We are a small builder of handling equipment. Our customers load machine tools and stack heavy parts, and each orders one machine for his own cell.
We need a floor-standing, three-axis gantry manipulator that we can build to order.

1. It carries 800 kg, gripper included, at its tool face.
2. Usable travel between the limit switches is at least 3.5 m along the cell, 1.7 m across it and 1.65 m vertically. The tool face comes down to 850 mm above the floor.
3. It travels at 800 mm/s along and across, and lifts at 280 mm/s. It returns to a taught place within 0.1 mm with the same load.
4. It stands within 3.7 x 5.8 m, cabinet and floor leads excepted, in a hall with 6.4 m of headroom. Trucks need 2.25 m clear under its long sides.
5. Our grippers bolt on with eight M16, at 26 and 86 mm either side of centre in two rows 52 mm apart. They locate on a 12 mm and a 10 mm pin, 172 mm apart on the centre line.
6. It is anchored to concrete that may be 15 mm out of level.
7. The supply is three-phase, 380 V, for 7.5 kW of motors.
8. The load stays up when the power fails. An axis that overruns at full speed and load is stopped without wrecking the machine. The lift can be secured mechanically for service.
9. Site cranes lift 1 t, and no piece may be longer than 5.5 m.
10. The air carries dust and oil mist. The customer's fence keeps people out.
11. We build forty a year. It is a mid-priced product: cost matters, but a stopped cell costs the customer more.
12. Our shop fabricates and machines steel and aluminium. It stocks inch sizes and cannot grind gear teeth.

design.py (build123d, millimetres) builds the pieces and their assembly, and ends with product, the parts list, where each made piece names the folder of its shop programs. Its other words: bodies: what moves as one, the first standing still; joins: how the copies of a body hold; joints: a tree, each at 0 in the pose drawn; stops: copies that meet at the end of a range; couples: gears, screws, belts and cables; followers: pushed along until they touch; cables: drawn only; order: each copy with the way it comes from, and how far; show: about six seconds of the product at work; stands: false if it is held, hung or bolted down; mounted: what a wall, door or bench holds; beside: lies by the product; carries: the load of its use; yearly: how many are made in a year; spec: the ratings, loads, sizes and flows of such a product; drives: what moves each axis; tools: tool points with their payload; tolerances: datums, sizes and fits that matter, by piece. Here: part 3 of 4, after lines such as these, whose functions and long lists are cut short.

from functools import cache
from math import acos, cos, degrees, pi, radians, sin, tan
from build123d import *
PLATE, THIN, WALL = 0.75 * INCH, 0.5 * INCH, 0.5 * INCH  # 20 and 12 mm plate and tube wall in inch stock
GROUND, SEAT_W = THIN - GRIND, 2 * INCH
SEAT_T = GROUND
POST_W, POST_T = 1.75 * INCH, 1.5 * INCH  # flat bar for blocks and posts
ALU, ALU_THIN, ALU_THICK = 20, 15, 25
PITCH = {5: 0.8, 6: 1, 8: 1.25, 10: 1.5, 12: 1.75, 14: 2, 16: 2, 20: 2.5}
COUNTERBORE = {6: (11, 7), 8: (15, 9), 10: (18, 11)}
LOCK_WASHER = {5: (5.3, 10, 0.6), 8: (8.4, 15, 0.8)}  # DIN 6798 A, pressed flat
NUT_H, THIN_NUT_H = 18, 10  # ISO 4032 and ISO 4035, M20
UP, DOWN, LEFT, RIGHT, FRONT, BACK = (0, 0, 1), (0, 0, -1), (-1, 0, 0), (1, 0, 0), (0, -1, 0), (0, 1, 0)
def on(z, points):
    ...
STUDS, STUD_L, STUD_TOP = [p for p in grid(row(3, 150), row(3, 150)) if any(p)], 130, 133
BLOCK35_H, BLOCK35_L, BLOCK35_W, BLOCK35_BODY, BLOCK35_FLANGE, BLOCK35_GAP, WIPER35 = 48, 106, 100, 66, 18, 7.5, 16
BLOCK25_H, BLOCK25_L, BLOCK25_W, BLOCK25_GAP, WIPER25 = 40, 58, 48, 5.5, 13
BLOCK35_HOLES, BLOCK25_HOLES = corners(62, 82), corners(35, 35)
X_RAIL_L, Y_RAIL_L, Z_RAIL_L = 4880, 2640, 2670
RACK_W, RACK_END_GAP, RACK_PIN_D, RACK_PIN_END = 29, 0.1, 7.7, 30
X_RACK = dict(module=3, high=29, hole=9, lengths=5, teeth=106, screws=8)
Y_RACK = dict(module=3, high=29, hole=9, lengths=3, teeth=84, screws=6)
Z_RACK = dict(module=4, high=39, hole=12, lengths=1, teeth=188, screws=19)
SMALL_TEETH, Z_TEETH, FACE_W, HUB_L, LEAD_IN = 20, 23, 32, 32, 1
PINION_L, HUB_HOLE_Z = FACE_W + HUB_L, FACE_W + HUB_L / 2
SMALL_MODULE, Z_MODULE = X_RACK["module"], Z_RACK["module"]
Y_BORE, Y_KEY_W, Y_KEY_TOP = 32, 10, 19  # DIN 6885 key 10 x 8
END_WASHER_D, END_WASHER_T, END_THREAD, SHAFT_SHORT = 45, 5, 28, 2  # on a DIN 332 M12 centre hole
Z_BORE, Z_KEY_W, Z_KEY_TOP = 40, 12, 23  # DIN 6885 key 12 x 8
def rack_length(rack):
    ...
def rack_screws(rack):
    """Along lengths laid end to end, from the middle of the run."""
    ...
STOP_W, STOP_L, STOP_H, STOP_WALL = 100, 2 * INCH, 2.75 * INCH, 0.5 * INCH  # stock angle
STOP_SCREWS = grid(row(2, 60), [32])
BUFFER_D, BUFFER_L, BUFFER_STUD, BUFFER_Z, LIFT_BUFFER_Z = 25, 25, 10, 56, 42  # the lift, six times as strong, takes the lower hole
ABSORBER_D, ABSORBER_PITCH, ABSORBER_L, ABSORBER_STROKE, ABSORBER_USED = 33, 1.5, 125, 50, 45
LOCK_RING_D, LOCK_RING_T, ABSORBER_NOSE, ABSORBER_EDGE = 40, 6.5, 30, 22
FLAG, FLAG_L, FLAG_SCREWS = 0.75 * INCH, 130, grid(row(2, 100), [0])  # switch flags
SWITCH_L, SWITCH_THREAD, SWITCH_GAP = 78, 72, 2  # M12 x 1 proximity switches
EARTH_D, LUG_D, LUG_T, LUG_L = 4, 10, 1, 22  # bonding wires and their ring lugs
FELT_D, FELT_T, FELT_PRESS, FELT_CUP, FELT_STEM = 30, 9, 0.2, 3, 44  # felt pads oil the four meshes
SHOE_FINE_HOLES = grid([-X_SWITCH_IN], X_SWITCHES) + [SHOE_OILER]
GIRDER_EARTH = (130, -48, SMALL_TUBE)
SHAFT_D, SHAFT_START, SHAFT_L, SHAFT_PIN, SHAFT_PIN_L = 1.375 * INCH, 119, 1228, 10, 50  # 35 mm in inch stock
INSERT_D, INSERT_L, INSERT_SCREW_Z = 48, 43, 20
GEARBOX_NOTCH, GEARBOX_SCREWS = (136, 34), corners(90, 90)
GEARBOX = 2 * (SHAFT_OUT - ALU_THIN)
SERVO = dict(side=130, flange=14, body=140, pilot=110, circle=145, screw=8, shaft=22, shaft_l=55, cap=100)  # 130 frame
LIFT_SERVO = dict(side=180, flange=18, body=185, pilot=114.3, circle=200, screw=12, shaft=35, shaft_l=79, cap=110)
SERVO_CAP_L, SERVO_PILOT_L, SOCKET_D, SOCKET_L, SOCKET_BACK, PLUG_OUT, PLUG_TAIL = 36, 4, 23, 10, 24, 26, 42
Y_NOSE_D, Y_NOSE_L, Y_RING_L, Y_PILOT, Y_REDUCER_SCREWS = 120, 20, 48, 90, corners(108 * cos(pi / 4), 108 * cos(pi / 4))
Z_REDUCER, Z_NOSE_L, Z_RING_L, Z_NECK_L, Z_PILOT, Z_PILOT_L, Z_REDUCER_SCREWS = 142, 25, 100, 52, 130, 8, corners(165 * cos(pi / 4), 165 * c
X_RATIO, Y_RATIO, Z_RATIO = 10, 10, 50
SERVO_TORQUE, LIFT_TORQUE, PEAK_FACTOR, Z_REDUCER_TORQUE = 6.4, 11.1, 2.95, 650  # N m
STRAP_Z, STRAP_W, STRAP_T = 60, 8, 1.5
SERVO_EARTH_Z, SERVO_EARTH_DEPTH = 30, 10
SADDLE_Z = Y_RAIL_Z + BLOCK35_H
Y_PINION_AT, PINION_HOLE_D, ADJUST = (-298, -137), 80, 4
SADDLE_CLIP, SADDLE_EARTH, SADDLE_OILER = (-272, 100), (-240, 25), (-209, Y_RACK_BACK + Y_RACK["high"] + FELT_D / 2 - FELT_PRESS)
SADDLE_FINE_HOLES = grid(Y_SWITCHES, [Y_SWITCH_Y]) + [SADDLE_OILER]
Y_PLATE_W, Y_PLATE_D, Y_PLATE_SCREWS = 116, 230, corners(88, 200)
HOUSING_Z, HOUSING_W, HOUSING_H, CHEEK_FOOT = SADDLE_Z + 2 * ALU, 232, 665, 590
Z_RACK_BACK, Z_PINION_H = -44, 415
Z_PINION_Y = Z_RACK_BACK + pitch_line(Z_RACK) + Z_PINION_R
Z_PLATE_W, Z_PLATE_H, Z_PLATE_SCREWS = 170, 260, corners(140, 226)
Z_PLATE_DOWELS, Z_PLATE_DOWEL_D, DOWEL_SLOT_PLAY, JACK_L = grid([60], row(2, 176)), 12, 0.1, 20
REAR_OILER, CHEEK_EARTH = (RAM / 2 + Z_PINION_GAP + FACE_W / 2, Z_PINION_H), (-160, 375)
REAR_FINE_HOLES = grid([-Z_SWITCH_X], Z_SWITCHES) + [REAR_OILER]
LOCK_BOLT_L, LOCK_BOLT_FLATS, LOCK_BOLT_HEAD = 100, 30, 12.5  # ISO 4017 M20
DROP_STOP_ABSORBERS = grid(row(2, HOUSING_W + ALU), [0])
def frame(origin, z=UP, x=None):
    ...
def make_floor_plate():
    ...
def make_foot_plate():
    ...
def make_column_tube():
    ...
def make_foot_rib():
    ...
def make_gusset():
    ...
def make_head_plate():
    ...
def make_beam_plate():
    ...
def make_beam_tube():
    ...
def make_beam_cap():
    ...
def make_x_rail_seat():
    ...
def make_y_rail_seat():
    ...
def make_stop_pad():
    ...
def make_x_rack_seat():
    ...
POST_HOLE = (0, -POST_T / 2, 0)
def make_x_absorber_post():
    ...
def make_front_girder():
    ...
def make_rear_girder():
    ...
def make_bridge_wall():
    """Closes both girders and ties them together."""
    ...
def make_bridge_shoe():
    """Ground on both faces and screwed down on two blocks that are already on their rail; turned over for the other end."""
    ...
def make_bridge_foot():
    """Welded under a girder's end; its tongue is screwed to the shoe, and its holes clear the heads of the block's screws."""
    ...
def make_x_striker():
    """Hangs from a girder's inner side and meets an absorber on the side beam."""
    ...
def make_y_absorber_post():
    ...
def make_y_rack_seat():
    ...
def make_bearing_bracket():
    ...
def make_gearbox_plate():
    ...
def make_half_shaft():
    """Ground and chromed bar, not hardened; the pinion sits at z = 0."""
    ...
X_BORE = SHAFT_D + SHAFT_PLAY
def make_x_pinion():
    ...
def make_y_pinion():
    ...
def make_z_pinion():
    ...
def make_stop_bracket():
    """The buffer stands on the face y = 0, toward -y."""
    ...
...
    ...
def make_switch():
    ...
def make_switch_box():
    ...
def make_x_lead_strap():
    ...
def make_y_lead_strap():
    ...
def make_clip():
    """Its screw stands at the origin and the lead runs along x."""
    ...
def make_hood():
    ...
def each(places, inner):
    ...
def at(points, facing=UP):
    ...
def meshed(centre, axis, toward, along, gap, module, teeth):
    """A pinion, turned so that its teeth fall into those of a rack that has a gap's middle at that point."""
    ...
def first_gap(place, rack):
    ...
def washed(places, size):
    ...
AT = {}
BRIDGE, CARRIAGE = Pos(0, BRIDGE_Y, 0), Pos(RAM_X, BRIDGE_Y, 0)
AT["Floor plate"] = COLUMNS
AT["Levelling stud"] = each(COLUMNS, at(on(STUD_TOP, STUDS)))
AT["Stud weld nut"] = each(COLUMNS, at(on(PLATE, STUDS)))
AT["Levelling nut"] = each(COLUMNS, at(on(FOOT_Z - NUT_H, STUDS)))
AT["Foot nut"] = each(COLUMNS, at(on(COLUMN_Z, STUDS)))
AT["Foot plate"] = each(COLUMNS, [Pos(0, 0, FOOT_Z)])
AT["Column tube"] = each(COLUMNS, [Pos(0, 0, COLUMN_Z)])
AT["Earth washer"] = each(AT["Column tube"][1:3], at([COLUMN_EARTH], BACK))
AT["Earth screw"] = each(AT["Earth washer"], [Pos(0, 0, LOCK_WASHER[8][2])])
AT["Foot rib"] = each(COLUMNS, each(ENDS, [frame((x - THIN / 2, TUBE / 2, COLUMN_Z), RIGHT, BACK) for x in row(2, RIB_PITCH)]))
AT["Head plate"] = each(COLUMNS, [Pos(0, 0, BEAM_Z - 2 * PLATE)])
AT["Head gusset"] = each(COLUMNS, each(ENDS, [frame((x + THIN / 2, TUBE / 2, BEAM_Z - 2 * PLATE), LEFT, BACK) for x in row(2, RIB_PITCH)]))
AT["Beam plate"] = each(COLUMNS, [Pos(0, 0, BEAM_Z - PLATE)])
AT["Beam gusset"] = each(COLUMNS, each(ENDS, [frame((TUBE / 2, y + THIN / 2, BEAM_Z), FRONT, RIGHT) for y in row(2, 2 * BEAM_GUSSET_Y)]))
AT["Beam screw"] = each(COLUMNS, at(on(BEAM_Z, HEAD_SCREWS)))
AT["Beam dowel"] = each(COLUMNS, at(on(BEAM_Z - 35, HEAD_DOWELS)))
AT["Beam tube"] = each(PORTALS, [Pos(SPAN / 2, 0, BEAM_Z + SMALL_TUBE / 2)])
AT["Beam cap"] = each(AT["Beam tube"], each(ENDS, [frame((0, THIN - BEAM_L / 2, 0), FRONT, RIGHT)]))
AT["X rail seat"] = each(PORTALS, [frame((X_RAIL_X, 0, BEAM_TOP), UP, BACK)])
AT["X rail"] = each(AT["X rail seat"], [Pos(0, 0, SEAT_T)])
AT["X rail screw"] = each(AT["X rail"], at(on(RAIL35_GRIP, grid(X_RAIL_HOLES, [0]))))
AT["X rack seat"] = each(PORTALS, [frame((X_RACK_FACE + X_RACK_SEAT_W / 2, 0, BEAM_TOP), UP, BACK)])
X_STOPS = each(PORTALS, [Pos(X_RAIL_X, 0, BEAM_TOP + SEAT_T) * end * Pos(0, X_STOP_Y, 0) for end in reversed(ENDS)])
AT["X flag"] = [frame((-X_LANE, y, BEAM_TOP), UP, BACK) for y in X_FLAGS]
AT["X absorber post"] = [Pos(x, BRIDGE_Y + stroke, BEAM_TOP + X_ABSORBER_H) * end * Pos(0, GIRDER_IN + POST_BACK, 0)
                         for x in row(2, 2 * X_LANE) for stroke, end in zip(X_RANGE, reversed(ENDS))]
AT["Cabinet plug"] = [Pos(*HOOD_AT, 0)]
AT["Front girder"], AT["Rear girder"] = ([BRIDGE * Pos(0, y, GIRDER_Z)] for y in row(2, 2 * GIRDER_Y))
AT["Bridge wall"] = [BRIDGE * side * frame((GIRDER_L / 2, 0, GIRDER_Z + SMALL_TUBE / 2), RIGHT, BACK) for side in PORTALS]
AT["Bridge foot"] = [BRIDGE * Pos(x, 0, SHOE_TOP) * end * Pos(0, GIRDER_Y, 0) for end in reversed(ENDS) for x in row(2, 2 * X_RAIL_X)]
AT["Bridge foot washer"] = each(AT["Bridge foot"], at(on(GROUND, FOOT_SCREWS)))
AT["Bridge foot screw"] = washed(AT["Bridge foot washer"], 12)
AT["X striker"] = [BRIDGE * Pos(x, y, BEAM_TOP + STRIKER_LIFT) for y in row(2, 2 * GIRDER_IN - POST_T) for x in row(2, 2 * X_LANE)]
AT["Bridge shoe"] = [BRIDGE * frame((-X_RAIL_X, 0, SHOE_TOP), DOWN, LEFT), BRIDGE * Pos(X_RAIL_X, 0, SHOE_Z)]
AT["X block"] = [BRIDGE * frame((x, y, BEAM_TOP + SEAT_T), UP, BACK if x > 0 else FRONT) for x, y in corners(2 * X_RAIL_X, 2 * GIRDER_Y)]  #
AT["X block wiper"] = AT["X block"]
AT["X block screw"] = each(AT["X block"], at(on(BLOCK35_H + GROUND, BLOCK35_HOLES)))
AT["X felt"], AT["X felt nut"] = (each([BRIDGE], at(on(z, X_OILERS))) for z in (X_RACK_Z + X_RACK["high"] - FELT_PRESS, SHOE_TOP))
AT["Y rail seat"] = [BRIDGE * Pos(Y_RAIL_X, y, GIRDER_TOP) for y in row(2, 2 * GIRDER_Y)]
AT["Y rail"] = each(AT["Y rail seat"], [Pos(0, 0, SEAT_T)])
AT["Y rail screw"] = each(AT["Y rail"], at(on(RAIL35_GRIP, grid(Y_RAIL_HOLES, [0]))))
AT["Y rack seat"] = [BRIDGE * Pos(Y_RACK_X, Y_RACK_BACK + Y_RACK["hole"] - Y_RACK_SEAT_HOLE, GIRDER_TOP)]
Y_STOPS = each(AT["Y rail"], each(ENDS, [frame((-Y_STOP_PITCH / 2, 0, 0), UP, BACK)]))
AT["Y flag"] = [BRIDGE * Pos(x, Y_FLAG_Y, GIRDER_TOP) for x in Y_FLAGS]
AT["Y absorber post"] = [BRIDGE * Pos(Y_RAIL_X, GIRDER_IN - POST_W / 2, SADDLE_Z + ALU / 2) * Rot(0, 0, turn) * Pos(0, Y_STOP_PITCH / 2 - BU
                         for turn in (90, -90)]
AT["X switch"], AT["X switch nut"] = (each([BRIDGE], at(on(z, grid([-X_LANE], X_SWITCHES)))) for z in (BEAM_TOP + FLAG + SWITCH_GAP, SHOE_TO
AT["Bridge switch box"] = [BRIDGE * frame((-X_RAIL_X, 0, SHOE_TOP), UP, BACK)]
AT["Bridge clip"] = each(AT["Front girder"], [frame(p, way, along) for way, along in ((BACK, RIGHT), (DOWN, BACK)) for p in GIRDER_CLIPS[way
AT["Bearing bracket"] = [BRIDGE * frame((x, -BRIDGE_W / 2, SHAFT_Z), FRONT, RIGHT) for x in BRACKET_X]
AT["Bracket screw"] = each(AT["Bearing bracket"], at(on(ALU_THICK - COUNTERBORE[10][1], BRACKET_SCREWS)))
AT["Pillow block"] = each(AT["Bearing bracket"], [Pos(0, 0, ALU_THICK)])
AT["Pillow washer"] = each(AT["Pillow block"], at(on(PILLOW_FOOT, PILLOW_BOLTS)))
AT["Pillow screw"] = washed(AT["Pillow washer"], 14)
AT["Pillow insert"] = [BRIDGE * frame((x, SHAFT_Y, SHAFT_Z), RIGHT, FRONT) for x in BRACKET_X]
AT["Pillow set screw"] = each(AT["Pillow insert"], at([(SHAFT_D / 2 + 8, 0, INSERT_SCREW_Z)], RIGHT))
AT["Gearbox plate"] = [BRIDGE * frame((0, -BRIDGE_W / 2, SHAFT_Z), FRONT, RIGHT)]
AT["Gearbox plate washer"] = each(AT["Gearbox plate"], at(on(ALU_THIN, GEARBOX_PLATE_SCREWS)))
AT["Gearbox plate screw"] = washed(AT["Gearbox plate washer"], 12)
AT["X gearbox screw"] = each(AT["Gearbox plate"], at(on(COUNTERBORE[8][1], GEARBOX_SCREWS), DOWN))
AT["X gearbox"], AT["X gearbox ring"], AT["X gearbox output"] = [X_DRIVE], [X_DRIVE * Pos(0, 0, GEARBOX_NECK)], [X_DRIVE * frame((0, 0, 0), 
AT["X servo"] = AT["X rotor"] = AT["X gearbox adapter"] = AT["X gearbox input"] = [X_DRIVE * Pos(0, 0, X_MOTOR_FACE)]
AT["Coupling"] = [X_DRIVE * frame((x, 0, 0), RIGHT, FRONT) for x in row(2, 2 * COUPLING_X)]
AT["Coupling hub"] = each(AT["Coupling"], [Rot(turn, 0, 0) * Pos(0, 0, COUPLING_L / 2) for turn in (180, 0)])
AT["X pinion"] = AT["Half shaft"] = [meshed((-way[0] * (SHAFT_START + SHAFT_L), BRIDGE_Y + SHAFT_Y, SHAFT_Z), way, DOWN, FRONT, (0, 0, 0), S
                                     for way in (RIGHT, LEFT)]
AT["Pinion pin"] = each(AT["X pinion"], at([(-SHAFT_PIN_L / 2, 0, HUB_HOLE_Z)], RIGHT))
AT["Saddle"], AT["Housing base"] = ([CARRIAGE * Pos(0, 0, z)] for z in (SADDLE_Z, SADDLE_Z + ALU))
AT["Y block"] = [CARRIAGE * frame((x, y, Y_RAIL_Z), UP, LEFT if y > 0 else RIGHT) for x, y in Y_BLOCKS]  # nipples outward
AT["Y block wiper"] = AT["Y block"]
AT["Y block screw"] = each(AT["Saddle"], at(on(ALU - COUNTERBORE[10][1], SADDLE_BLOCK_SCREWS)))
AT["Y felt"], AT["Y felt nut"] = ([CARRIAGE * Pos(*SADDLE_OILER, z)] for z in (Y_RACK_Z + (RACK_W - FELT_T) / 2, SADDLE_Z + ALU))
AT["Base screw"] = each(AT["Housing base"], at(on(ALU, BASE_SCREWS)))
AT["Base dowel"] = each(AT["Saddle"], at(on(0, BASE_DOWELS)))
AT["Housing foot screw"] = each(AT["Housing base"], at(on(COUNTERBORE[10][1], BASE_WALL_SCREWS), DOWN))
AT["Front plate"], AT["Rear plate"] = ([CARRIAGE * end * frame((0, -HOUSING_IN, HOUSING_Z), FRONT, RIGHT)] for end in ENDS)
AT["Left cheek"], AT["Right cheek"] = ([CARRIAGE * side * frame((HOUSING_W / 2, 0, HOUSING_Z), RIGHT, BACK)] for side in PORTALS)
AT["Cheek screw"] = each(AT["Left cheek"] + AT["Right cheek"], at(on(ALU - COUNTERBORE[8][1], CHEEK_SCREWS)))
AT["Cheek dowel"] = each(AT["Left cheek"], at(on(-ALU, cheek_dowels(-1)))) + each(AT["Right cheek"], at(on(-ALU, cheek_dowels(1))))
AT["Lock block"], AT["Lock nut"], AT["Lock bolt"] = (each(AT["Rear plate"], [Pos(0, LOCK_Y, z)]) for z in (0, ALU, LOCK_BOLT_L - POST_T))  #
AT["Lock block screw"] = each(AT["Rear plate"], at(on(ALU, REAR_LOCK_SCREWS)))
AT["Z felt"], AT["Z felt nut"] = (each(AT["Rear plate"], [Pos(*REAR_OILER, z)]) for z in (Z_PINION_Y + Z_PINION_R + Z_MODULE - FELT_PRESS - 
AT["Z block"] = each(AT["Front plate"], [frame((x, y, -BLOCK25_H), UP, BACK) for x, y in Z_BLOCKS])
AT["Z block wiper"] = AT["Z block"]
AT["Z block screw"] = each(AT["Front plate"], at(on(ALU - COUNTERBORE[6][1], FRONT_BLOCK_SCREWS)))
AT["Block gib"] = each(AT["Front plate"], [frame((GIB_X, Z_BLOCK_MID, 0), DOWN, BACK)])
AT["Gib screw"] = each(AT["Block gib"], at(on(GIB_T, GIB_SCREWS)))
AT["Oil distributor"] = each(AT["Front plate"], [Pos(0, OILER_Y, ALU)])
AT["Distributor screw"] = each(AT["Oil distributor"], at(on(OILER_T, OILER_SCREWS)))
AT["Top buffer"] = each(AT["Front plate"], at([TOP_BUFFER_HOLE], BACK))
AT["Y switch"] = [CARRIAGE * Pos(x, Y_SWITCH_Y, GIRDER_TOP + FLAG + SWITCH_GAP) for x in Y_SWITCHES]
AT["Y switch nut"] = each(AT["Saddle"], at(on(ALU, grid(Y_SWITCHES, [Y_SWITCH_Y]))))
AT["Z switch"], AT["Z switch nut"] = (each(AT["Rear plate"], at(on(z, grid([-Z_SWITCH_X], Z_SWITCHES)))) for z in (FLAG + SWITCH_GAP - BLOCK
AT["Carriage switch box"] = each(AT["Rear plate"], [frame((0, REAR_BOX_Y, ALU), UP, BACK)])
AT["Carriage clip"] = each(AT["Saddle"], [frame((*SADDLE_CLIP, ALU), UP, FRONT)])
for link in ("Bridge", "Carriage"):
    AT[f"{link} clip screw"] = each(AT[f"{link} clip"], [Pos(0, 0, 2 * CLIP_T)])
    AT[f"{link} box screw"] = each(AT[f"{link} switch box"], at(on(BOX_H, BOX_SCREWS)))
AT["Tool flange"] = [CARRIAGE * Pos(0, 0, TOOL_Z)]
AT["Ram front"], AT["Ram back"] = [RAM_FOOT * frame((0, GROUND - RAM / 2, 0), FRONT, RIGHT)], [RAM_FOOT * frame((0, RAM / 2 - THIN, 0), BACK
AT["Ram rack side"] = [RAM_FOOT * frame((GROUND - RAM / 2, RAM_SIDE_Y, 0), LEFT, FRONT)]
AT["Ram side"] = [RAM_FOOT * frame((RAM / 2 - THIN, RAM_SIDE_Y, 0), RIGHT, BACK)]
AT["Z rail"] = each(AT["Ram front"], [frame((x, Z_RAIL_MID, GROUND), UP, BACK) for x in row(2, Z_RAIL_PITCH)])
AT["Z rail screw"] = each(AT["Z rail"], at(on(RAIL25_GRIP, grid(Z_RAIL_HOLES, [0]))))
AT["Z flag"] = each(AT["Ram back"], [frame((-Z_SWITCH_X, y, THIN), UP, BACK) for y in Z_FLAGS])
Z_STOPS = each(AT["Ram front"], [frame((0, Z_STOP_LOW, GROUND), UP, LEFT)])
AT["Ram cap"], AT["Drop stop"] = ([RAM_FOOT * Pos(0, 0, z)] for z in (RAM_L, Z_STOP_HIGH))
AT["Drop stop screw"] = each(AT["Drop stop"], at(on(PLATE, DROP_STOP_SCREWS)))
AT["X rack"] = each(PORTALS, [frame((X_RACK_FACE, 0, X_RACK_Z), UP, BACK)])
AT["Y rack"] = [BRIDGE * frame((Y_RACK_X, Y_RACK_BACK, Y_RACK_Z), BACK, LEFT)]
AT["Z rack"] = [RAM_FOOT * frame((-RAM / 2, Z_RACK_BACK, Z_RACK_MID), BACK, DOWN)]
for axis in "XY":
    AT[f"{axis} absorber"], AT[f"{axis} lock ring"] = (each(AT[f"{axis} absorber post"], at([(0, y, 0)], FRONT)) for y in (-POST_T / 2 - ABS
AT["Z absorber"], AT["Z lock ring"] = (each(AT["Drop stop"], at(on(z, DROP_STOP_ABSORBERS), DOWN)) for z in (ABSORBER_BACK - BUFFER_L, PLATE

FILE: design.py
for axis, rack, stops in (("X", X_RACK, X_STOPS), ("Y", Y_RACK, Y_STOPS), ("Z", Z_RACK, Z_STOPS)):
    AT[f"{axis} rack screw"] = each(AT[f"{axis} rack"], at([(x, RACK_W - COUNTERBORE[8][1], rack["hole"]) for x in rack_screws(rack)], BACK))
    AT[f"{axis} plunger"], AT[f"{axis} felt holder"] = AT[f"{axis} absorber"], AT[f"{axis} felt"]
    AT[f"{axis} stop"] = stops
    AT[f"{axis} stop washer"] = each(stops, at(on(STOP_WALL, STOP_SCREWS)))
    AT[f"{axis} stop screw"] = washed(AT[f"{axis} stop washer"], 8)
    AT[f"{axis} buffer"] = each(stops, at([(0, 0, LIFT_BUFFER_Z if axis == "Z" else BUFFER_Z)], FRONT))
    AT[f"{axis} flag screw"] = each(AT[f"{axis} flag"], at(on(FLAG - COUNTERBORE[6][1], FLAG_SCREWS)))
AT["X stop pad"], AT["Y stop pad"] = (each(stops, [Pos(0, STOP_L / 2, -SEAT_T)]) for stops in (X_STOPS, Y_STOPS))

# Y and Z drives
AT["Y reducer plate"] = [CARRIAGE * Pos(*Y_PINION_AT, SADDLE_Z + ALU)]
AT["Z reducer plate"] = each(AT["Left cheek"], [Pos(-Z_PINION_Y, Z_PINION_H, ALU)])
AT["Z plate dowel"] = each(AT["Z reducer plate"], at(on(-ALU, Z_PLATE_DOWELS)))
AT["Z jack screw"] = each(AT["Z reducer plate"], at([(x + Z_PLATE_DOWEL_D / 2 + JACK_L, y, ALU / 2) for x, y in Z_PLATE_DOWELS], RIGHT))
Y_CENTRE, Z_CENTRE = (CARRIAGE * Pos(*Y_PINION_AT, Y_PINION_Z)).position, (CARRIAGE * Pos(Z_PINION_X, Z_PINION_Y, HOUSING_Z + Z_PINION_H)).position
AT["Y pinion"] = [meshed(Y_CENTRE, UP, FRONT, RIGHT, first_gap(AT["Y rack"][0], Y_RACK), SMALL_MODULE, SMALL_TEETH)]
AT["Z pinion"] = [meshed(Z_CENTRE, LEFT, FRONT, UP, first_gap(AT["Z rack"][0], Z_RACK), Z_MODULE, Z_TEETH)]
AT["Y end washer"], AT["Y end screw"] = (each(AT["Y pinion"], at([(0, 0, z)], DOWN)) for z in (0, -END_WASHER_T))
AT["Z pinion set screw"] = each(AT["Z pinion"], at([(Z_KEY_TOP + 8, 0, HUB_HOLE_Z)], RIGHT))
for axis, thick, screws, size, slots, nose, motor, reach in (
        ("Y", ALU_THIN, Y_REDUCER_SCREWS, 8, Y_PLATE_SCREWS, Y_NOSE_L, Y_MOTOR_FACE, Y_FACE_Z - Y_PINION_Z),
        ("Z", ALU, Z_REDUCER_SCREWS, 10, Z_PLATE_SCREWS, Z_NOSE_L, Z_MOTOR_FACE, Z_PINION_X - Z_FACE_X)):
    plate = AT[f"{axis} reducer plate"]
    AT[f"{axis} reducer screw"] = each(plate, at(on(COUNTERBORE[size][1], screws), DOWN))
    AT[f"{axis} plate washer"] = each(plate, at(on(thick, slots)))
    AT[f"{axis} plate screw"] = washed(AT[f"{axis} plate washer"], 10)
    AT[f"{axis} reducer"], AT[f"{axis} reducer ring"] = each(plate, [Pos(0, 0, thick)]), each(plate, [Pos(0, 0, thick + nose)])
    AT[f"{axis} reducer adapter"] = AT[f"{axis} reducer input"] = each(plate, [Pos(0, 0, thick + motor)])
    AT[f"{axis} servo"] = AT[f"{axis} rotor"] = each(AT[f"{axis} reducer adapter"], [Rot(0, 0, 90 if axis == "Z" else 0)])
    AT[f"{axis} reducer output"] = each(AT[f"{axis} pinion"], [Pos(0, 0, reach)])
for axis, servo, leaves, bonded in (("X", SERVO, RIGHT, AT["Front girder"][0] * frame(GIRDER_EARTH, UP, LEFT)),
                                    ("Y", SERVO, DOWN, AT["Saddle"][0] * frame((*SADDLE_EARTH, ALU), UP, LEFT)),
                                    ("Z", LIFT_SERVO, DOWN, AT["Left cheek"][0] * frame((*CHEEK_EARTH, ALU), UP, BACK))):
    AT[f"{axis} earth lug"] = [AT[f"{axis} servo"][0] * frame(servo_earth(servo), BACK, leaves), bonded]
    AT[f"{axis} earth washer"], AT[f"{axis} earth screw"] = (each(AT[f"{axis} earth lug"], [Pos(0, 0, LUG_T + z)]) for z in (0, LOCK_WASHER[5][2]))
    AT[f"{axis} servo screw"] = each(AT[f"{axis} servo"], at(on(servo["flange"], servo_screws(servo))))
    AT[f"{axis} plug"] = each(AT[f"{axis} servo"], [frame(p, FRONT, RIGHT) for p in servo_sockets(servo)])
AT["X lead strap"], AT["Y lead strap"] = (each(AT[f"{axis} servo"], [Pos(0, 0, STRAP_Z)]) for axis in "XY")

# Fasteners: diameter and length. Screws, set screws and studs go in with medium thread locker
SCREWS = {
    "Beam screw": (12, 35), "X rail screw": (8, 25), "Y rail screw": (8, 25), "Z rail screw": (6, 25), "X rack screw": (8, 30),
    "Y rack screw": (8, 30), "Z rack screw": (8, 30), "X block screw": (10, 25), "Y block screw": (10, 25), "Z block screw": (6, 20),
    "X stop screw": (8, 25), "Y stop screw": (8, 25), "Z stop screw": (8, 25), "X flag screw": (6, 20), "Y flag screw": (6, 20),
    "Z flag screw": (6, 20), "Bracket screw": (10, 25), "Pillow screw": (14, 40), "Gearbox plate screw": (12, 30), "X gearbox screw": (8, 20),
    "X servo screw": (8, 30), "Y servo screw": (8, 30), "Z servo screw": (12, 40), "Y reducer screw": (8, 20), "Z reducer screw": (10, 30),
    "Y plate screw": (10, 35), "Z plate screw": (10, 40), "Base screw": (10, 35), "Housing foot screw": (10, 30), "Cheek screw": (8, 30),
    "Distributor screw": (6, 30), "Bridge box screw": (5, 30), "Carriage box screw": (5, 30), "Drop stop screw": (16, 35),
    "Bridge clip screw": (5, 10), "Carriage clip screw": (5, 12), "Bridge foot screw": (12, 30), "Y end screw": (12, 25), "Lock block screw": (10, 35),
    "Earth screw": (8, 16), "X earth screw": (5, 10), "Y earth screw": (5, 10), "Z earth screw": (5, 10), "Gib screw": (5, 16)}
WASHERS = {"Pillow washer": 14, "Gearbox plate washer": 12, "Y plate washer": 10, "Z plate washer": 10, "X stop washer": 8, "Y stop washer": 8, "Z stop washer": 8,
           "Bridge foot washer": 12}
LOCK_WASHERS = {"Earth washer": 8, "X earth washer": 5, "Y earth washer": 5, "Z earth washer": 5}
DOWELS = {"Beam dowel": (10, 35), "Base dowel": (8, 40), "Cheek dowel": (10, 40), "Z plate dowel": (Z_PLATE_DOWEL_D, 40)}

if __name__ == "__main__":
    assembly = Compound(children=[
        *[place * make_floor_plate() for place in AT["Floor plate"]],  # Floor plate
        *[place * make_foot_plate() for place in AT["Foot plate"]],  # Foot plate
        *[place * make_column_tube() for place in AT["Column tube"]],  # Column tube
        *[place * make_foot_rib() for place in AT["Foot rib"]],  # Foot rib
        *[place * make_head_plate() for place in AT["Head plate"]],  # Head plate
        *[place * make_gusset() for place in AT["Head gusset"]],  # Head gusset
        *[place * make_beam_plate() for place in AT["Beam plate"]],  # Beam plate
        *[place * make_gusset() for place in AT["Beam gusset"]],  # Beam gusset
        *[place * make_beam_tube() for place in AT["Beam tube"]],  # Beam tube
        *[place * make_beam_cap() for place in AT["Beam cap"]],  # Beam cap
        *[place * make_x_rail_seat() for place in AT["X rail seat"]],  # X rail seat
        *[place * make_x_rack_seat() for place in AT["X rack seat"]],  # X rack seat
        *[place * make_stop_pad() for place in AT["X stop pad"]],  # X stop pad
        *[place * make_x_absorber_post() for place in AT["X absorber post"]],  # X absorber post
        *[place * make_front_girder() for place in AT["Front girder"]],  # Front girder
        *[place * make_rear_girder() for place in AT["Rear girder"]],  # Rear girder
        *[place * make_bridge_wall() for place in AT["Bridge wall"]],  # Bridge wall
        *[place * make_bridge_foot() for place in AT["Bridge foot"]],  # Bridge foot
        *[place * make_x_striker() for place in AT["X striker"]],  # X striker
        *[place * make_y_absorber_post() for place in AT["Y absorber post"]],  # Y absorber post
        *[place * make_bridge_shoe() for place in AT["Bridge shoe"]],  # Bridge shoe
        *[place * make_y_rail_seat() for place in AT["Y rail seat"]],  # Y rail seat
        *[place * make_y_rack_seat() for place in AT["Y rack seat"]],  # Y rack seat
        *[place * make_stop_pad() for place in AT["Y stop pad"]],  # Y stop pad
        *[place * make_bearing_bracket() for place in AT["Bearing bracket"]],  # Bearing bracket
        *[place * make_gearbox_plate() for place in AT["Gearbox plate"]],  # Gearbox plate
        *[place * make_half_shaft() for place in AT["Half shaft"]],  # Half shaft
        *[place * make_x_pinion() for place in AT["X pinion"]],  # X pinion
        *[place * make_saddle() for place in AT["Saddle"]],  # Saddle
        *[place * make_housing_base() for place in AT["Housing base"]],  # Housing base
        *[place * make_front_plate() for place in AT["Front plate"]],  # Front plate
        *[place * make_block_gib() for place in AT["Block gib"]],  # Block gib
        *[place * make_rear_plate() for place in AT["Rear plate"]],  # Rear plate
        *[place * make_left_cheek() for place in AT["Left cheek"]],  # Left cheek
        *[place * make_right_cheek() for place in AT["Right cheek"]],  # Right cheek
        *[place * make_lock_block() for place in AT["Lock block"]],  # Lock block
        *[place * make_y_reducer_plate() for place in AT["Y reducer plate"]],  # Y reducer plate
        *[place * make_z_reducer_plate() for place in AT["Z reducer plate"]],  # Z reducer plate
        *[place * make_y_pinion() for place in AT["Y pinion"]],  # Y pinion
        *[place * make_z_pinion() for place in AT["Z pinion"]],  # Z pinion
        *[place * make_tool_flange() for place in AT["Tool flange"]],  # Tool flange

        *[place * make_ram_front() for place in AT["Ram front"]],  # Ram front
        *[place * make_ram_back() for place in AT["Ram back"]],  # Ram back
        *[place * make_ram_side() for place in AT["Ram side"]],  # Ram side
        *[place * make_ram_rack_side() for place in AT["Ram rack side"]],  # Ram rack side
        *[place * make_ram_cap() for place in AT["Ram cap"]],  # Ram cap
        *[place * make_stop_bracket() for place in AT["X stop"]],  # X stop
        *[place * make_stop_bracket() for place in AT["Y stop"]],  # Y stop
        *[place * make_stop_bracket() for place in AT["Z stop"]],  # Z stop
        *[place * make_drop_stop() for place in AT["Drop stop"]],  # Drop stop
        *[place * make_switch_flag() for place in AT["X flag"]],  # X flag
        *[place * make_switch_flag() for place in AT["Y flag"]],  # Y flag
        *[place * make_switch_flag() for place in AT["Z flag"]],  # Z flag
        *[place * make_x_rail() for place in AT["X rail"]],  # X rail
        *[place * make_y_rail() for place in AT["Y rail"]],  # Y rail
        *[place * make_z_rail() for place in AT["Z rail"]],  # Z rail
        *[place * make_block35() for place in AT["X block"]],  # X block
        *[place * make_wiper35() for place in AT["X block wiper"]],  # X block wiper
        *[place * make_block35() for place in AT["Y block"]],  # Y block
        *[place * make_wiper35() for place in AT["Y block wiper"]],  # Y block wiper
        *[place * make_block25() for place in AT["Z block"]],  # Z block
        *[place * make_wiper25() for place in AT["Z block wiper"]],  # Z block wiper
        *[place * make_x_rack() for place in AT["X rack"]],  # X rack
        *[place * make_y_rack() for place in AT["Y rack"]],  # Y rack
        *[place * make_z_rack() for place in AT["Z rack"]],  # Z rack
        *[place * make_servo() for place in AT["X servo"]],  # X servo
        *[place * make_servo_rotor() for place in AT["X rotor"]],  # X rotor
        *[place * make_x_gearbox() for place in AT["X gearbox"]],  # X gearbox
        *[place * make_x_gearbox_ring() for place in AT["X gearbox ring"]],  # X gearbox ring
        *[place * make_adapter() for place in AT["X gearbox adapter"]],  # X gearbox adapter
        *[place * make_x_gearbox_input() for place in AT["X gearbox input"]],  # X gearbox input
        *[place * make_x_gearbox_output() for place in AT["X gearbox output"]],  # X gearbox output
        *[place * make_coupling() for place in AT["Coupling"]],  # Coupling
        *[place * make_coupling_hub() for place in AT["Coupling hub"]],  # Coupling hub
        *[place * make_pillow_block() for place in AT["Pillow block"]],  # Pillow block
        *[place * make_pillow_insert() for place in AT["Pillow insert"]],  # Pillow insert
        *[place * make_servo() for place in AT["Y servo"]],  # Y servo
        *[place * make_servo_rotor() for place in AT["Y rotor"]],  # Y rotor
        *[place * make_y_reducer_nose() for place in AT["Y reducer"]],  # Y reducer
        *[place * make_y_reducer_ring() for place in AT["Y reducer ring"]],  # Y reducer ring
        *[place * make_adapter() for place in AT["Y reducer adapter"]],  # Y reducer adapter
        *[place * make_y_reducer_input() for place in AT["Y reducer input"]],  # Y reducer input
        *[place * make_y_reducer_output() for place in AT["Y reducer output"]],  # Y reducer output
        *[place * make_lift_servo() for place in AT["Z servo"]],  # Z servo
        *[place * make_lift_rotor() for place in AT["Z rotor"]],  # Z rotor
        *[place * make_z_reducer_nose() for place in AT["Z reducer"]],  # Z reducer
        *[place * make_z_reducer_ring() for place in AT["Z reducer ring"]],  # Z reducer ring
        *[place * make_lift_adapter() for place in AT["Z reducer adapter"]],  # Z reducer adapter
        *[place * make_z_reducer_input() for place in AT["Z reducer input"]],  # Z reducer input
        *[place * make_z_reducer_output() for place in AT["Z reducer output"]],  # Z reducer output
        *[place * make_plug() for place in AT["X plug"]],  # X plug
        *[place * make_plug() for place in AT["Y plug"]],  # Y plug
        *[place * make_plug() for place in AT["Z plug"]],  # Z plug
        *[place * make_switch() for place in AT["X switch"]],  # X switch
        *[place * make_switch() for place in AT["Y switch"]],  # Y switch
        *[place * make_switch() for place in AT["Z switch"]],  # Z switch
        *[place * make_switch_box() for place in AT["Bridge switch box"]],  # Bridge switch box
        *[place * make_switch_box() for place in AT["Carriage switch box"]],  # Carriage switch box
        *[place * make_x_lead_strap() for place in AT["X lead strap"]],  # X lead strap
        *[place * make_y_lead_strap() for place in AT["Y lead strap"]],  # Y lead strap
        *[place * make_clip() for place in AT["Bridge clip"]],  # Bridge clip
        *[place * make_clip() for place in AT["Carriage clip"]],  # Carriage clip
        *[place * make_hood() for place in AT["Cabinet plug"]],  # Cabinet plug
        *[place * make_oiler() for place in AT["Oil distributor"]],  # Oil distributor
        *[place * make_felt() for place in AT["X felt"]],  # X felt
        *[place * make_felt_holder() for place in AT["X felt holder"]],  # X felt holder
        *[place * make_felt() for place in AT["Y felt"]],  # Y felt
        *[place * make_felt_holder() for place in AT["Y felt holder"]],  # Y felt holder
        *[place * make_felt() for place in AT["Z felt"]],  # Z felt
        *[place * make_felt_holder() for place in AT["Z felt holder"]],  # Z felt holder
        *[place * make_lug() for place in AT["X earth lug"]],  # X earth lug
        *[place * make_lug() for place in AT["Y earth lug"]],  # Y earth lug
        *[place * make_lug() for place in AT["Z earth lug"]],  # Z earth lug
        *[place * make_buffer() for place in AT["X buffer"]],  # X buffer
        *[place * make_buffer() for place in AT["Y buffer"]],  # Y buffer
        *[place * make_buffer() for place in AT["Z buffer"]],  # Z buffer
        *[place * make_buffer() for place in AT["Top buffer"]],  # Top buffer
        *[place * make_absorber() for place in AT["X absorber"]],  # X absorber
        *[place * make_plunger() for place in AT["X plunger"]],  # X plunger
        *[place * make_lock_ring() for place in AT["X lock ring"]],  # X lock ring
        *[place * make_absorber() for place in AT["Y absorber"]],  # Y absorber
        *[place * make_plunger() for place in AT["Y plunger"]],  # Y plunger
        *[place * make_lock_ring() for place in AT["Y lock ring"]],  # Y lock ring
        *[place * make_absorber() for place in AT["Z absorber"]],  # Z absorber
        *[place * make_plunger() for place in AT["Z plunger"]],  # Z plunger
        *[place * make_lock_ring() for place in AT["Z lock ring"]],  # Z lock ring
        *[place * make_stud() for place in AT["Levelling stud"]],  # Levelling stud
        *[place * make_nut(20, THIN_NUT_H) for place in AT["Stud weld nut"]],  # Stud weld nut
        *[place * make_nut(20, NUT_H) for place in AT["Levelling nut"]],  # Levelling nut
        *[place * make_nut(20, NUT_H) for place in AT["Foot nut"]],  # Foot nut
        *[place * make_nut(12, 6) for place in AT["X switch nut"]],  # X switch nut
        *[place * make_nut(12, 6) for place in AT["Y switch nut"]],  # Y switch nut
        *[place * make_nut(12, 6) for place in AT["Z switch nut"]],  # Z switch nut
        *[place * make_nut(12, 6) for place in AT["X felt nut"]],  # X felt nut
        *[place * make_nut(12, 6) for place in AT["Y felt nut"]],  # Y felt nut
        *[place * make_nut(12, 6) for place in AT["Z felt nut"]],  # Z felt nut
        *[place * make_nut(20, THIN_NUT_H) for place in AT["Lock nut"]],  # Lock nut
        *[place * make_screw(*SCREWS["Beam screw"]) for place in AT["Beam screw"]],  # Beam screw
        *[place * make_screw(*SCREWS["X rail screw"]) for place in AT["X rail screw"]],  # X rail screw
        *[place * make_screw(*SCREWS["Y rail screw"]) for place in AT["Y rail screw"]],  # Y rail screw
        *[place * make_screw(*SCREWS["Z rail screw"]) for place in AT["Z rail screw"]],  # Z rail screw
        *[place * make_screw(*SCREWS["X rack screw"]) for place in AT["X rack screw"]],  # X rack screw
        *[place * make_screw(*SCREWS["Y rack screw"]) for place in AT["Y rack screw"]],  # Y rack screw
        *[place * make_screw(*SCREWS["Z rack screw"]) for place in AT["Z rack screw"]],  # Z rack screw
        *[place * make_screw(*SCREWS["X block screw"]) for place in AT["X block screw"]],  # X block screw
        *[place * make_screw(*SCREWS["Y block screw"]) for place in AT["Y block screw"]],  # Y block screw
        *[place * make_screw(*SCREWS["Z block screw"]) for place in AT["Z block screw"]],  # Z block screw
        *[place * make_screw(*SCREWS["Gib screw"]) for place in AT["Gib screw"]],  # Gib screw
        *[place * make_screw(*SCREWS["X stop screw"]) for place in AT["X stop screw"]],  # X stop screw
        *[place * make_screw(*SCREWS["Y stop screw"]) for place in AT["Y stop screw"]],  # Y stop screw
        *[place * make_screw(*SCREWS["Z stop screw"]) for place in AT["Z stop screw"]],  # Z stop screw
        *[place * make_screw(*SCREWS["X flag screw"]) for place in AT["X flag screw"]],  # X flag screw
        *[place * make_screw(*SCREWS["Y flag screw"]) for place in AT["Y flag screw"]],  # Y flag screw
        *[place * make_screw(*SCREWS["Z flag screw"]) for place in AT["Z flag screw"]],  # Z flag screw
        *[place * make_screw(*SCREWS["Bracket screw"]) for place in AT["Bracket screw"]],  # Bracket screw
        *[place * make_screw(*SCREWS["Pillow screw"]) for place in AT["Pillow screw"]],  # Pillow screw
        *[place * make_screw(*SCREWS["Gearbox plate screw"]) for place in AT["Gearbox plate screw"]],  # Gearbox plate screw
        *[place * make_screw(*SCREWS["X gearbox screw"]) for place in AT["X gearbox screw"]],  # X gearbox screw
        *[place * make_screw(*SCREWS["X servo screw"]) for place in AT["X servo screw"]],  # X servo screw
        *[place * make_screw(*SCREWS["Y servo screw"]) for place in AT["Y servo screw"]],  # Y servo screw
        *[place * make_screw(*SCREWS["Z servo screw"]) for place in AT["Z servo screw"]],  # Z servo screw
        *[place * make_screw(*SCREWS["Y reducer screw"]) for place in AT["Y reducer screw"]],  # Y reducer screw
        *[place * make_screw(*SCREWS["Z reducer screw"]) for place in AT["Z reducer screw"]],  # Z reducer screw
        *[place * make_screw(*SCREWS["Y plate screw"]) for place in AT["Y plate screw"]],  # Y plate screw
        *[place * make_screw(*SCREWS["Z plate screw"]) for place in AT["Z plate screw"]],  # Z plate screw
        *[place * make_screw(*SCREWS["Base screw"]) for place in AT["Base screw"]],  # Base screw
        *[place * make_screw(*SCREWS["Housing foot screw"]) for place in AT["Housing foot screw"]],  # Housing foot screw
        *[place * make_screw(*SCREWS["Cheek screw"]) for place in AT["Cheek screw"]],  # Cheek screw
        *[place * make_screw(*SCREWS["Distributor screw"]) for place in AT["Distributor screw"]],  # Distributor screw
        *[place * make_screw(*SCREWS["Bridge box screw"]) for place in AT["Bridge box screw"]],  # Bridge box screw
        *[place * make_screw(*SCREWS["Carriage box screw"]) for place in AT["Carriage box screw"]],  # Carriage box screw
        *[place * make_screw(*SCREWS["Drop stop screw"]) for place in AT["Drop stop screw"]],  # Drop stop screw
        *[place * make_screw(*SCREWS["Bridge clip screw"]) for place in AT["Bridge clip screw"]],  # Bridge clip screw
        *[place * make_screw(*SCREWS["Carriage clip screw"]) for place in AT["Carriage clip screw"]],  # Carriage clip screw
        *[place * make_screw(*SCREWS["Bridge foot screw"]) for place in AT["Bridge foot screw"]],  # Bridge foot screw
        *[place * make_screw(*SCREWS["Y end screw"]) for place in AT["Y end screw"]],  # Y end screw
        *[place * make_screw(*SCREWS["Lock block screw"]) for place in AT["Lock block screw"]],  # Lock block screw
        *[place * make_lock_bolt() for place in AT["Lock bolt"]],  # Lock bolt
        *[place * make_screw(*SCREWS["Earth screw"]) for place in AT["Earth screw"]],  # Earth screw
        *[place * make_screw(*SCREWS["X earth screw"]) for place in AT["X earth screw"]],  # X earth screw
        *[place * make_screw(*SCREWS["Y earth screw"]) for place in AT["Y earth screw"]],  # Y earth screw
        *[place * make_screw(*SCREWS["Z earth screw"]) for place in AT["Z earth screw"]],  # Z earth screw
        *[place * make_set_screw(8, 8) for place in AT["Pillow set screw"]],  # Pillow set screw
        *[place * make_set_screw(8, 8) for place in AT["Z pinion set screw"]],  # Z pinion set screw
        *[place * make_set_screw(8, JACK_L) for place in AT["Z jack screw"]],  # Z jack screw
        *[place * make_washer(WASHERS["Pillow washer"]) for place in AT["Pillow washer"]],  # Pillow washer
        *[place * make_washer(WASHERS["Gearbox plate washer"]) for place in AT["Gearbox plate washer"]],  # Gearbox plate washer
        *[place * make_washer(WASHERS["Y plate washer"]) for place in AT["Y plate washer"]],  # Y plate washer
        *[place * make_washer(WASHERS["Z plate washer"]) for place in AT["Z plate washer"]],  # Z plate washer
        *[place * make_washer(WASHERS["X stop washer"]) for place in AT["X stop washer"]],  # X stop washer
        *[place * make_washer(WASHERS["Y stop washer"]) for place in AT["Y stop washer"]],  # Y stop washer
        *[place * make_washer(WASHERS["Z stop washer"]) for place in AT["Z stop washer"]],  # Z stop washer
        *[place * make_washer(WASHERS["Bridge foot washer"]) for place in AT["Bridge foot washer"]],  # Bridge foot washer
        *[place * make_lock_washer(LOCK_WASHERS["Earth washer"]) for place in AT["Earth washer"]],  # Earth washer
        *[place * make_lock_washer(LOCK_WASHERS["X earth washer"]) for place in AT["X earth washer"]],  # X earth washer
        *[place * make_lock_washer(LOCK_WASHERS["Y earth washer"]) for place in AT["Y earth washer"]],  # Y earth washer
        *[place * make_lock_washer(LOCK_WASHERS["Z earth washer"]) for place in AT["Z earth washer"]],  # Z earth washer
        *[place * make_end_washer() for place in AT["Y end washer"]],  # Y end washer
        *[place * make_dowel(*DOWELS["Beam dowel"]) for place in AT["Beam dowel"]],  # Beam dowel
        *[place * make_dowel(*DOWELS["Base dowel"]) for place in AT["Base dowel"]],  # Base dowel
        *[place * make_dowel(*DOWELS["Cheek dowel"]) for place in AT["Cheek dowel"]],  # Cheek dowel
        *[place * make_dowel(*DOWELS["Z plate dowel"]) for place in AT["Z plate dowel"]],  # Z plate dowel
        *[place * make_spring_pin() for place in AT["Pinion pin"]],  # Pinion pin
    ])


# ======== Product
def copies(name, share=0, of=1):
    """The copies of a piece, or one of several equal shares of them."""
    count = len(AT[name]) // of
    return [f"{name}-{share * count + k + 1}" for k in range(count)]


def all_of(*names):
    return [copy for name in names for copy in copies(name)]


def point(place, *local):
    return [round(v, 2) for v in (place * Pos(*local)).position]


def heading(place, way):
    return [round(v, 5) + 0 for v in (place * Pos(*way)).position - place.position]


def put(name, way=UP, travel=60, share=0, of=1):
    """Steps that bring a piece's copies in; way is in the piece's own axes."""
    ways = {}
    for copy in copies(name, share, of):
        ways.setdefault(tuple(heading(AT[name][int(copy.rpartition("-")[2]) - 1], way)), []).append(copy)
    return [{"put": group, "from": list(start), "travel": travel} for start, group in ways.items()]


def put_all(*names, **how):
    return [step for name in names for step in put(name, **how)]


def step(names, start, travel):
    return {"put": names, "from": list(start), "travel": travel}


def units(fixed, moving, start, travel):
    """One step for each copy of a bought unit of two parts; start is a way, or a way for each copy."""
    starts = start if isinstance(start, list) else [start] * len(AT[fixed])
    return [step([a, b], way, travel) for a, b, way in zip(copies(fixed), copies(moving), starts)]


def blocks(axis, start, travel):
    return units(f"{axis} block", f"{axis} block wiper", start, travel)


def thread(d, start, end, male=False, pitch=None):
    return {"male": male, "d": d, "pitch": pitch or PITCH[d], "from": list(start), "to": list(end)}


def made(folder, material, finish):
    return {"folder": folder, "material": material, "finish": finish}


def bought(name, finish, grams=None, threads=(), material="steel", **more):
    return {"bought": name, "finish": finish, "material": material, **({"grams": grams} if grams else {}), **({"threads": list(threads)} if threads else {}), **more}


def servo_threads(servo):
    earth = Vector(servo_earth(servo))
    return [*[thread(SOCKET_D, (x, y, z), (x, y - SOCKET_L, z), True, 1) for x, y, z in servo_sockets(servo)], thread(5, earth, earth - Vector(0, SERVO_EARTH_DEPTH, 0))]


def block_threads(holes, size, top, depth):
    return [thread(size, (x, y, top), (x, y, top - depth)) for x, y in holes]


def adapter_threads(servo):
    return [thread(servo["screw"], (x, y, 0), (x, y, -servo["screw"] * 2.5)) for x, y in servo_screws(servo)]


STEEL, ALUMINIUM, GEAR_STEEL, SHAFT_STEEL = "mild steel S235", "aluminium 6061-T6", "case-hardening steel 16MnCr5", "steel C45"
YELLOW, BLACK, DARK, SILVER = "#f0b014 paint", "#1c1c1e paint", "blackened steel", "aluminium"
SERVO_NAME = f"AC servo motor, 130 frame, 380 V 2 kW, 3000 rpm, {SERVO_TORQUE} N m (19 peak), absolute encoder, PTC thermal protector"
LIFT_SERVO_NAME = f"AC servo motor, 180 frame, 380 V 3.5 kW, 3000 rpm, {LIFT_TORQUE} N m (33 peak), absolute encoder, PTC thermal protector, spring brake 30 N m, released by 24 V"
X_GEARBOX_NAME = "right-angle planetary gearbox, size 115, 10:1, through shaft, 200 N m, sealed, with clamp hub"
Y_REDUCER_NAME = f"planetary reducer, size 120, {Y_RATIO}:1, 200 N m, pilot {Y_PILOT}, shaft {Y_BORE} with M12 centre, taper roller output bearings for 9 kN, sealed, with clamp hub"
Z_REDUCER_NAME = f"two-stage planetary reducer, size 142, {Z_RATIO}:1, {Z_REDUCER_TORQUE} N m, taper roller output bearings for 20 kN, sealed, with clamp hub"
COUPLING_NAME, PILLOW_NAME = "disc coupling with slit clamp hubs, 1 3/8 in, 80 N m (160 peak)", "pillow block bearing UCP207-22"
BLOCK35_NAME, BLOCK25_NAME = "linear guide block HGW35HC", "linear guide block HGH25CA"
ABSORBER_NAME = f"hydraulic shock absorber for emergency stops, M{ABSORBER_D} x {ABSORBER_PITCH}, stroke {ABSORBER_STROKE}, 620 J, metered for its axis, with return spring"
FELT_NAME = f"rack oiler, felt pad {FELT_D} on an M12 x 1 stem with oil nipple"

pieces = {name: made(name.lower().replace(" ", "_"), STEEL, YELLOW) for name in (
    "Floor plate", "Foot plate", "Column tube", "Foot rib", "Head plate", "Beam plate", "Beam tube", "Beam cap", "Front girder", "Rear girder",
    "Bridge wall", "Bridge foot", "X striker", "X absorber post", "Y absorber post", "Tool flange", "Ram front", "Ram back", "Ram side", "Ram rack side", "Ram cap")}
for name in ("Column tube", "Beam tube", "Front girder", "Rear girder"):
    pieces[name]["inside"] = DARK  # mill scale
pieces["Floor plate"]["threads"] = [thread(20, (x, y, 0), (x, y, PLATE)) for x, y in STUDS]
pieces |= {name: made("gusset", STEEL, YELLOW) for name in ("Head gusset", "Beam gusset")}
pieces |= {name: made(name.lower().replace(" ", "_"), STEEL, "steel") for name in ("X rail seat", "X rack seat", "Y rail seat", "Y rack seat")}
pieces |= {name: made("stop_pad", STEEL, "steel") for name in ("X stop pad", "Y stop pad")}
pieces |= {name: made(name.lower().replace(" ", "_"), ALUMINIUM, SILVER) for name in (
    "Bearing bracket", "Gearbox plate", "Saddle", "Housing base", "Front plate", "Rear plate", "Left cheek", "Right cheek", "Y reducer plate", "Z reducer plate")}
pieces |= {name: made(name.lower().replace(" ", "_"), STEEL, "zinc steel") for name in ("Bridge shoe", "Drop stop", "Lock block")}
pieces["Block gib"] = made("block_gib", STEEL, DARK)
pieces["Half shaft"] = made("half_shaft", SHAFT_STEEL, "chrome")
for name, holes, thick in (("Bridge shoe", SHOE_FINE_HOLES, GROUND), ("Saddle", SADDLE_FINE_HOLES, ALU), ("Rear plate", REAR_FINE_HOLES, ALU)):
    pieces[name]["threads"] = [thread(12, (x, y, 0), (x, y, thick), pitch=1) for x, y in holes]
for name in ("X absorber post", "Y absorber post"):
    pieces[name]["threads"] = [thread(ABSORBER_D, POST_HOLE, (0, POST_T / 2, 0), pitch=ABSORBER_PITCH)]
pieces["Drop stop"]["threads"] = [thread(ABSORBER_D, (x, y, 0), (x, y, PLATE), pitch=ABSORBER_PITCH) for x, y in DROP_STOP_ABSORBERS]
for axis, long, rack in (("X", X_RAIL_L, X_RACK), ("Y", Y_RAIL_L, Y_RACK), ("Z", Z_RAIL_L, Z_RACK)):
    big = axis != "Z"
    pieces |= {
        f"{axis} pinion": made(f"{axis.lower()}_pinion", GEAR_STEEL, DARK),
        f"{axis} stop": made("stop_bracket", ALUMINIUM, SILVER),
        f"{axis} flag": made("switch_flag", STEEL, "zinc steel"),
        f"{axis} rail": bought(f"linear guide rail HGR{35 if big else 25} x {long}, hardened and ground", "steel"),
        f"{axis} block": bought(BLOCK35_NAME, "steel", 1900, block_threads(BLOCK35_HOLES, 10, BLOCK35_H, BLOCK35_FLANGE)) if big else bought(
            BLOCK25_NAME, "steel", 470, block_threads(BLOCK25_HOLES, 6, BLOCK25_H, BLOCK25_THREAD)),
        f"{axis} block wiper": bought(BLOCK35_NAME if big else BLOCK25_NAME, "black plastic", 120 if big else 40, material="acetal (POM)"),
        f"{axis} rack": bought(f"ground rack, module {rack['module']}, {RACK_W} x {rack['high']}, hardened teeth, matched set of {rack['lengths']} x {rack_length(rack):.0f}", DARK),
        f"{axis} absorber": bought(ABSORBER_NAME, DARK, 600, [thread(ABSORBER_D, (0, 0, 0), (0, 0, -ABSORBER_L), True, ABSORBER_PITCH)]),
        f"{axis} plunger": bought(ABSORBER_NAME, "chrome", 130),
        f"{axis} lock ring": bought(f"lock ring M{ABSORBER_D} x {ABSORBER_PITCH}", DARK, 20, [thread(ABSORBER_D, (0, 0, 0), (0, 0, -LOCK_RING_T), pitch=ABSORBER_PITCH)]),
        f"{axis} felt": bought(FELT_NAME, "white felt", 3, material="felt"),
        f"{axis} felt holder": bought(FELT_NAME, "zinc steel", 50, [thread(12, (0, 0, FELT_T + FELT_CUP), (0, 0, FELT_T + FELT_CUP + FELT_STEM), True, 1)]),
        f"{axis} felt nut": {"bought": "ISO4035 M12x1"},
        f"{axis} earth lug": bought("tinned ring lug M5 for 4 mm2", "tin", 2, material="copper"),
        f"{axis} servo": bought(SERVO_NAME, BLACK, 5600, servo_threads(SERVO), "aluminium") if big else bought(
            LIFT_SERVO_NAME, BLACK, 14000, servo_threads(LIFT_SERVO), "aluminium"),
        f"{axis} rotor": bought(SERVO_NAME, "steel", 1900) if big else bought(LIFT_SERVO_NAME, "steel", 5000),
        f"{axis} plug": bought("angled keyed M23 servo plug, 630 V 30 A", "black plastic", 120, [thread(SOCKET_D, (0, 0, 0), (0, 0, SOCKET_L + 1), pitch=1)], "zinc"),
        f"{axis} switch": bought("inductive proximity switch M12 x 1, PNP, normally closed, 24 V, 4 mm range", "nickel", 45, [thread(12, (0, 0, 0), (0, 0, SWITCH_THREAD), True, 1)], "brass"),
        f"{axis} switch nut": {"bought": "ISO4035 M12x1"}}
pieces |= {name: bought("polyurethane buffer 25 x 25 with M6 steel stud", "black rubber", 25, [thread(6, (0, 0, 0), (0, 0, -BUFFER_STUD), True)], "TPU")
           for name in ("X buffer", "Y buffer", "Z buffer", "Top buffer")}
pieces |= {name: bought("M12 sensor box, 8 ports, 24 V 4 A, with trunk lead", "black plastic", 250, material="PA6-GF30") for name in ("Bridge switch box", "Carriage switch box")}

pieces |= {
    "X gearbox": bought(X_GEARBOX_NAME, BLACK, 5000, [thread(8, (x, GEARBOX / 2, z), (x, GEARBOX / 2 - REDUCER_THREAD, z)) for x, z in GEARBOX_SCREWS]),
    "X gearbox ring": bought(X_GEARBOX_NAME, "#d9d2c3 paint", 1300),
    "X gearbox adapter": bought(X_GEARBOX_NAME, BLACK, 1200, adapter_threads(SERVO), "aluminium"),
    "X gearbox input": bought(X_GEARBOX_NAME, "steel", 700),
    "X gearbox output": bought(X_GEARBOX_NAME, "steel", 3300),
    "Y reducer": bought(Y_REDUCER_NAME, BLACK, 1600, [thread(8, (x, y, 0), (x, y, REDUCER_THREAD)) for x, y in Y_REDUCER_SCREWS]),
    "Y reducer ring": bought(Y_REDUCER_NAME, "#d9d2c3 paint", 1500),
    "Y reducer adapter": bought(Y_REDUCER_NAME, BLACK, 1200, adapter_threads(SERVO), "aluminium"),
    "Y reducer input": bought(Y_REDUCER_NAME, "steel", 500),
    "Y reducer output": bought(Y_REDUCER_NAME, "steel", 1900, [thread(12, (0, 0, Y_SHAFT_END), (0, 0, Y_SHAFT_END + END_THREAD))]),
    "Y end washer": bought(f"shaft end washer {END_WASHER_D} x {END_WASHER_T} for M12", DARK),
    "Z reducer": bought(Z_REDUCER_NAME, BLACK, 4000, [thread(10, (x, y, 0), (x, y, Z_NOSE_L)) for x, y in Z_REDUCER_SCREWS]),
    "Z reducer ring": bought(Z_REDUCER_NAME, "#d9d2c3 paint", 4500),
    "Z reducer adapter": bought(Z_REDUCER_NAME, BLACK, 4000, adapter_threads(LIFT_SERVO), "aluminium"),
    "Z reducer input": bought(Z_REDUCER_NAME, "steel", 1500),
    "Z reducer output": bought(Z_REDUCER_NAME, "steel", 6000),
    "Coupling": bought(COUPLING_NAME, SILVER, 300, material="aluminium"),
    "Coupling hub": bought(COUPLING_NAME, DARK, 200),
    "Pillow block": bought(PILLOW_NAME, "#34383a paint", 1300, material="cast iron"),
    "Pillow insert": bought(PILLOW_NAME, DARK, 300, [thread(8, (INSERT_D / 2, 0, INSERT_SCREW_Z), (X_BORE / 2, 0, INSERT_SCREW_Z))]),
    "Oil distributor": bought("six-way oil distributor for 4 mm tube, with metering screws and a nipple for a hand gun", "zinc steel", 300, material="aluminium"),
    "Pinion pin": bought(f"slotted spring pin ISO 8752 {SHAFT_PIN} x {SHAFT_PIN_L}", DARK, material="spring steel"),
    "Cabinet plug": bought("heavy-duty modular connector, size 48B, 500 V 40 A, with earth contact and gland", "grey paint", 1200, material="aluminium"),
    "Levelling stud": {"bought": f"ROD M20x{STUD_L}", "finish": DARK},
    "Stud weld nut": {"bought": "ISO4035 M20", "finish": YELLOW},
    "Levelling nut": {"bought": "ISO4032 M20", "finish": DARK},
    "Foot nut": {"bought": "ISO4032 M20", "finish": DARK},
    "Lock bolt": {"bought": f"ISO4017 M20x{LOCK_BOLT_L}", "finish": DARK},
    "Lock nut": {"bought": "ISO4035 M20", "finish": DARK},
    "Z jack screw": {"bought": f"ISO4026 M8x{JACK_L}", "finish": DARK}}
pieces |= {name: bought("nylon cable tie, 8 mm", "white plastic", 10, material="PA6", flexible=True)
           for name in ("X lead strap", "Y lead strap")}  # each eye is a tie of its own
pieces |= {name: bought("nylon P-clip for 7 mm cable", "black plastic", 2, material="PA6") for name in ("Bridge clip", "Carriage clip")}
pieces |= {name: {"bought": f"ISO4762 M{d}x{long}", "finish": DARK} for name, (d, long) in SCREWS.items()}
pieces |= {name: {"bought": "ISO4026 M8x8", "finish": DARK} for name in ("Pillow set screw", "Z pinion set screw")}
pieces |= {name: {"bought": f"ISO7089 M{d}", "finish": DARK} for name, d in WASHERS.items()}
pieces |= {name: bought(f"toothed lock washer DIN 6798 A for M{d}", "zinc steel", material="spring steel") for name, d in LOCK_WASHERS.items()}
pieces |= {name: {"bought": f"ISO2338 {d}x{long}"} for name, (d, long) in DOWELS.items()}

bodies = {
    "frame": [],
    "bridge": all_of(
        "Front girder", "Rear girder", "Bridge wall", "Bridge shoe", "X block", "X block wiper", "X block screw", "Y rail seat", "Y rail", "Y rail screw",
        "Y rack seat", "Y rack", "Y rack screw", "Y stop pad", "Y stop", "Y stop washer", "Y stop screw", "Y buffer", "Y flag", "Y flag screw",
        "X switch", "X switch nut", "Bridge switch box", "Bridge box screw", "Bearing bracket", "Bracket screw", "Pillow block", "Pillow washer", "Pillow screw",
        "Gearbox plate", "Gearbox plate washer", "Gearbox plate screw", "X gearbox", "X gearbox ring", "X gearbox adapter", "X gearbox screw",
        "X servo", "X servo screw", "X plug", "X lead strap", "Bridge clip", "Bridge clip screw", "Bridge foot", "Bridge foot washer", "Bridge foot screw",
        "X striker", "Y absorber post", "Y absorber", "Y lock ring", "X felt", "X felt holder", "X felt nut", "X earth lug", "X earth washer", "X earth screw"),
    "cross shaft": all_of("X gearbox output", "Coupling", "Coupling hub", "Half shaft", "Pillow insert", "Pillow set screw", "X pinion", "Pinion pin"),
    "x rotor": all_of("X rotor", "X gearbox input"),
    "carriage": all_of(
        "Saddle", "Y block", "Y block wiper", "Y block screw", "Housing base", "Base screw", "Base dowel", "Housing foot screw", "Front plate", "Rear plate",
        "Left cheek", "Right cheek", "Cheek screw", "Z block", "Z block wiper", "Z block screw", "Block gib", "Gib screw", "Oil distributor", "Distributor screw", "Top buffer",
        "Carriage switch box", "Carriage box screw", "Carriage clip", "Carriage clip screw", "Y lead strap", "Z plate dowel", "Z jack screw", "Cheek dowel",
        "Lock block", "Lock block screw", "Lock bolt", "Lock nut", *[f"{axis} {part}" for axis in "YZ" for part in (
            "reducer plate", "plate washer", "plate screw", "reducer", "reducer ring", "reducer adapter", "reducer screw", "servo", "servo screw", "plug", "switch", "switch nut",
            "felt", "felt holder", "felt nut", "earth lug", "earth washer", "earth screw")]),
    "y pinion": all_of("Y reducer output", "Y pinion", "Y end washer", "Y end screw"),
    "y rotor": all_of("Y rotor", "Y reducer input"),
    "ram": all_of("Tool flange", "Ram front", "Ram back", "Ram side", "Ram rack side", "Z rail", "Z rail screw", "Z rack", "Z rack screw",
                  "Z stop", "Z stop washer", "Z stop screw", "Z buffer", "Ram cap", "Drop stop", "Drop stop screw", "Z absorber", "Z lock ring", "Z flag", "Z flag screw"),
    "z pinion": all_of("Z reducer output", "Z pinion", "Z pinion set screw"),
    "z rotor": all_of("Z rotor", "Z reducer input")}
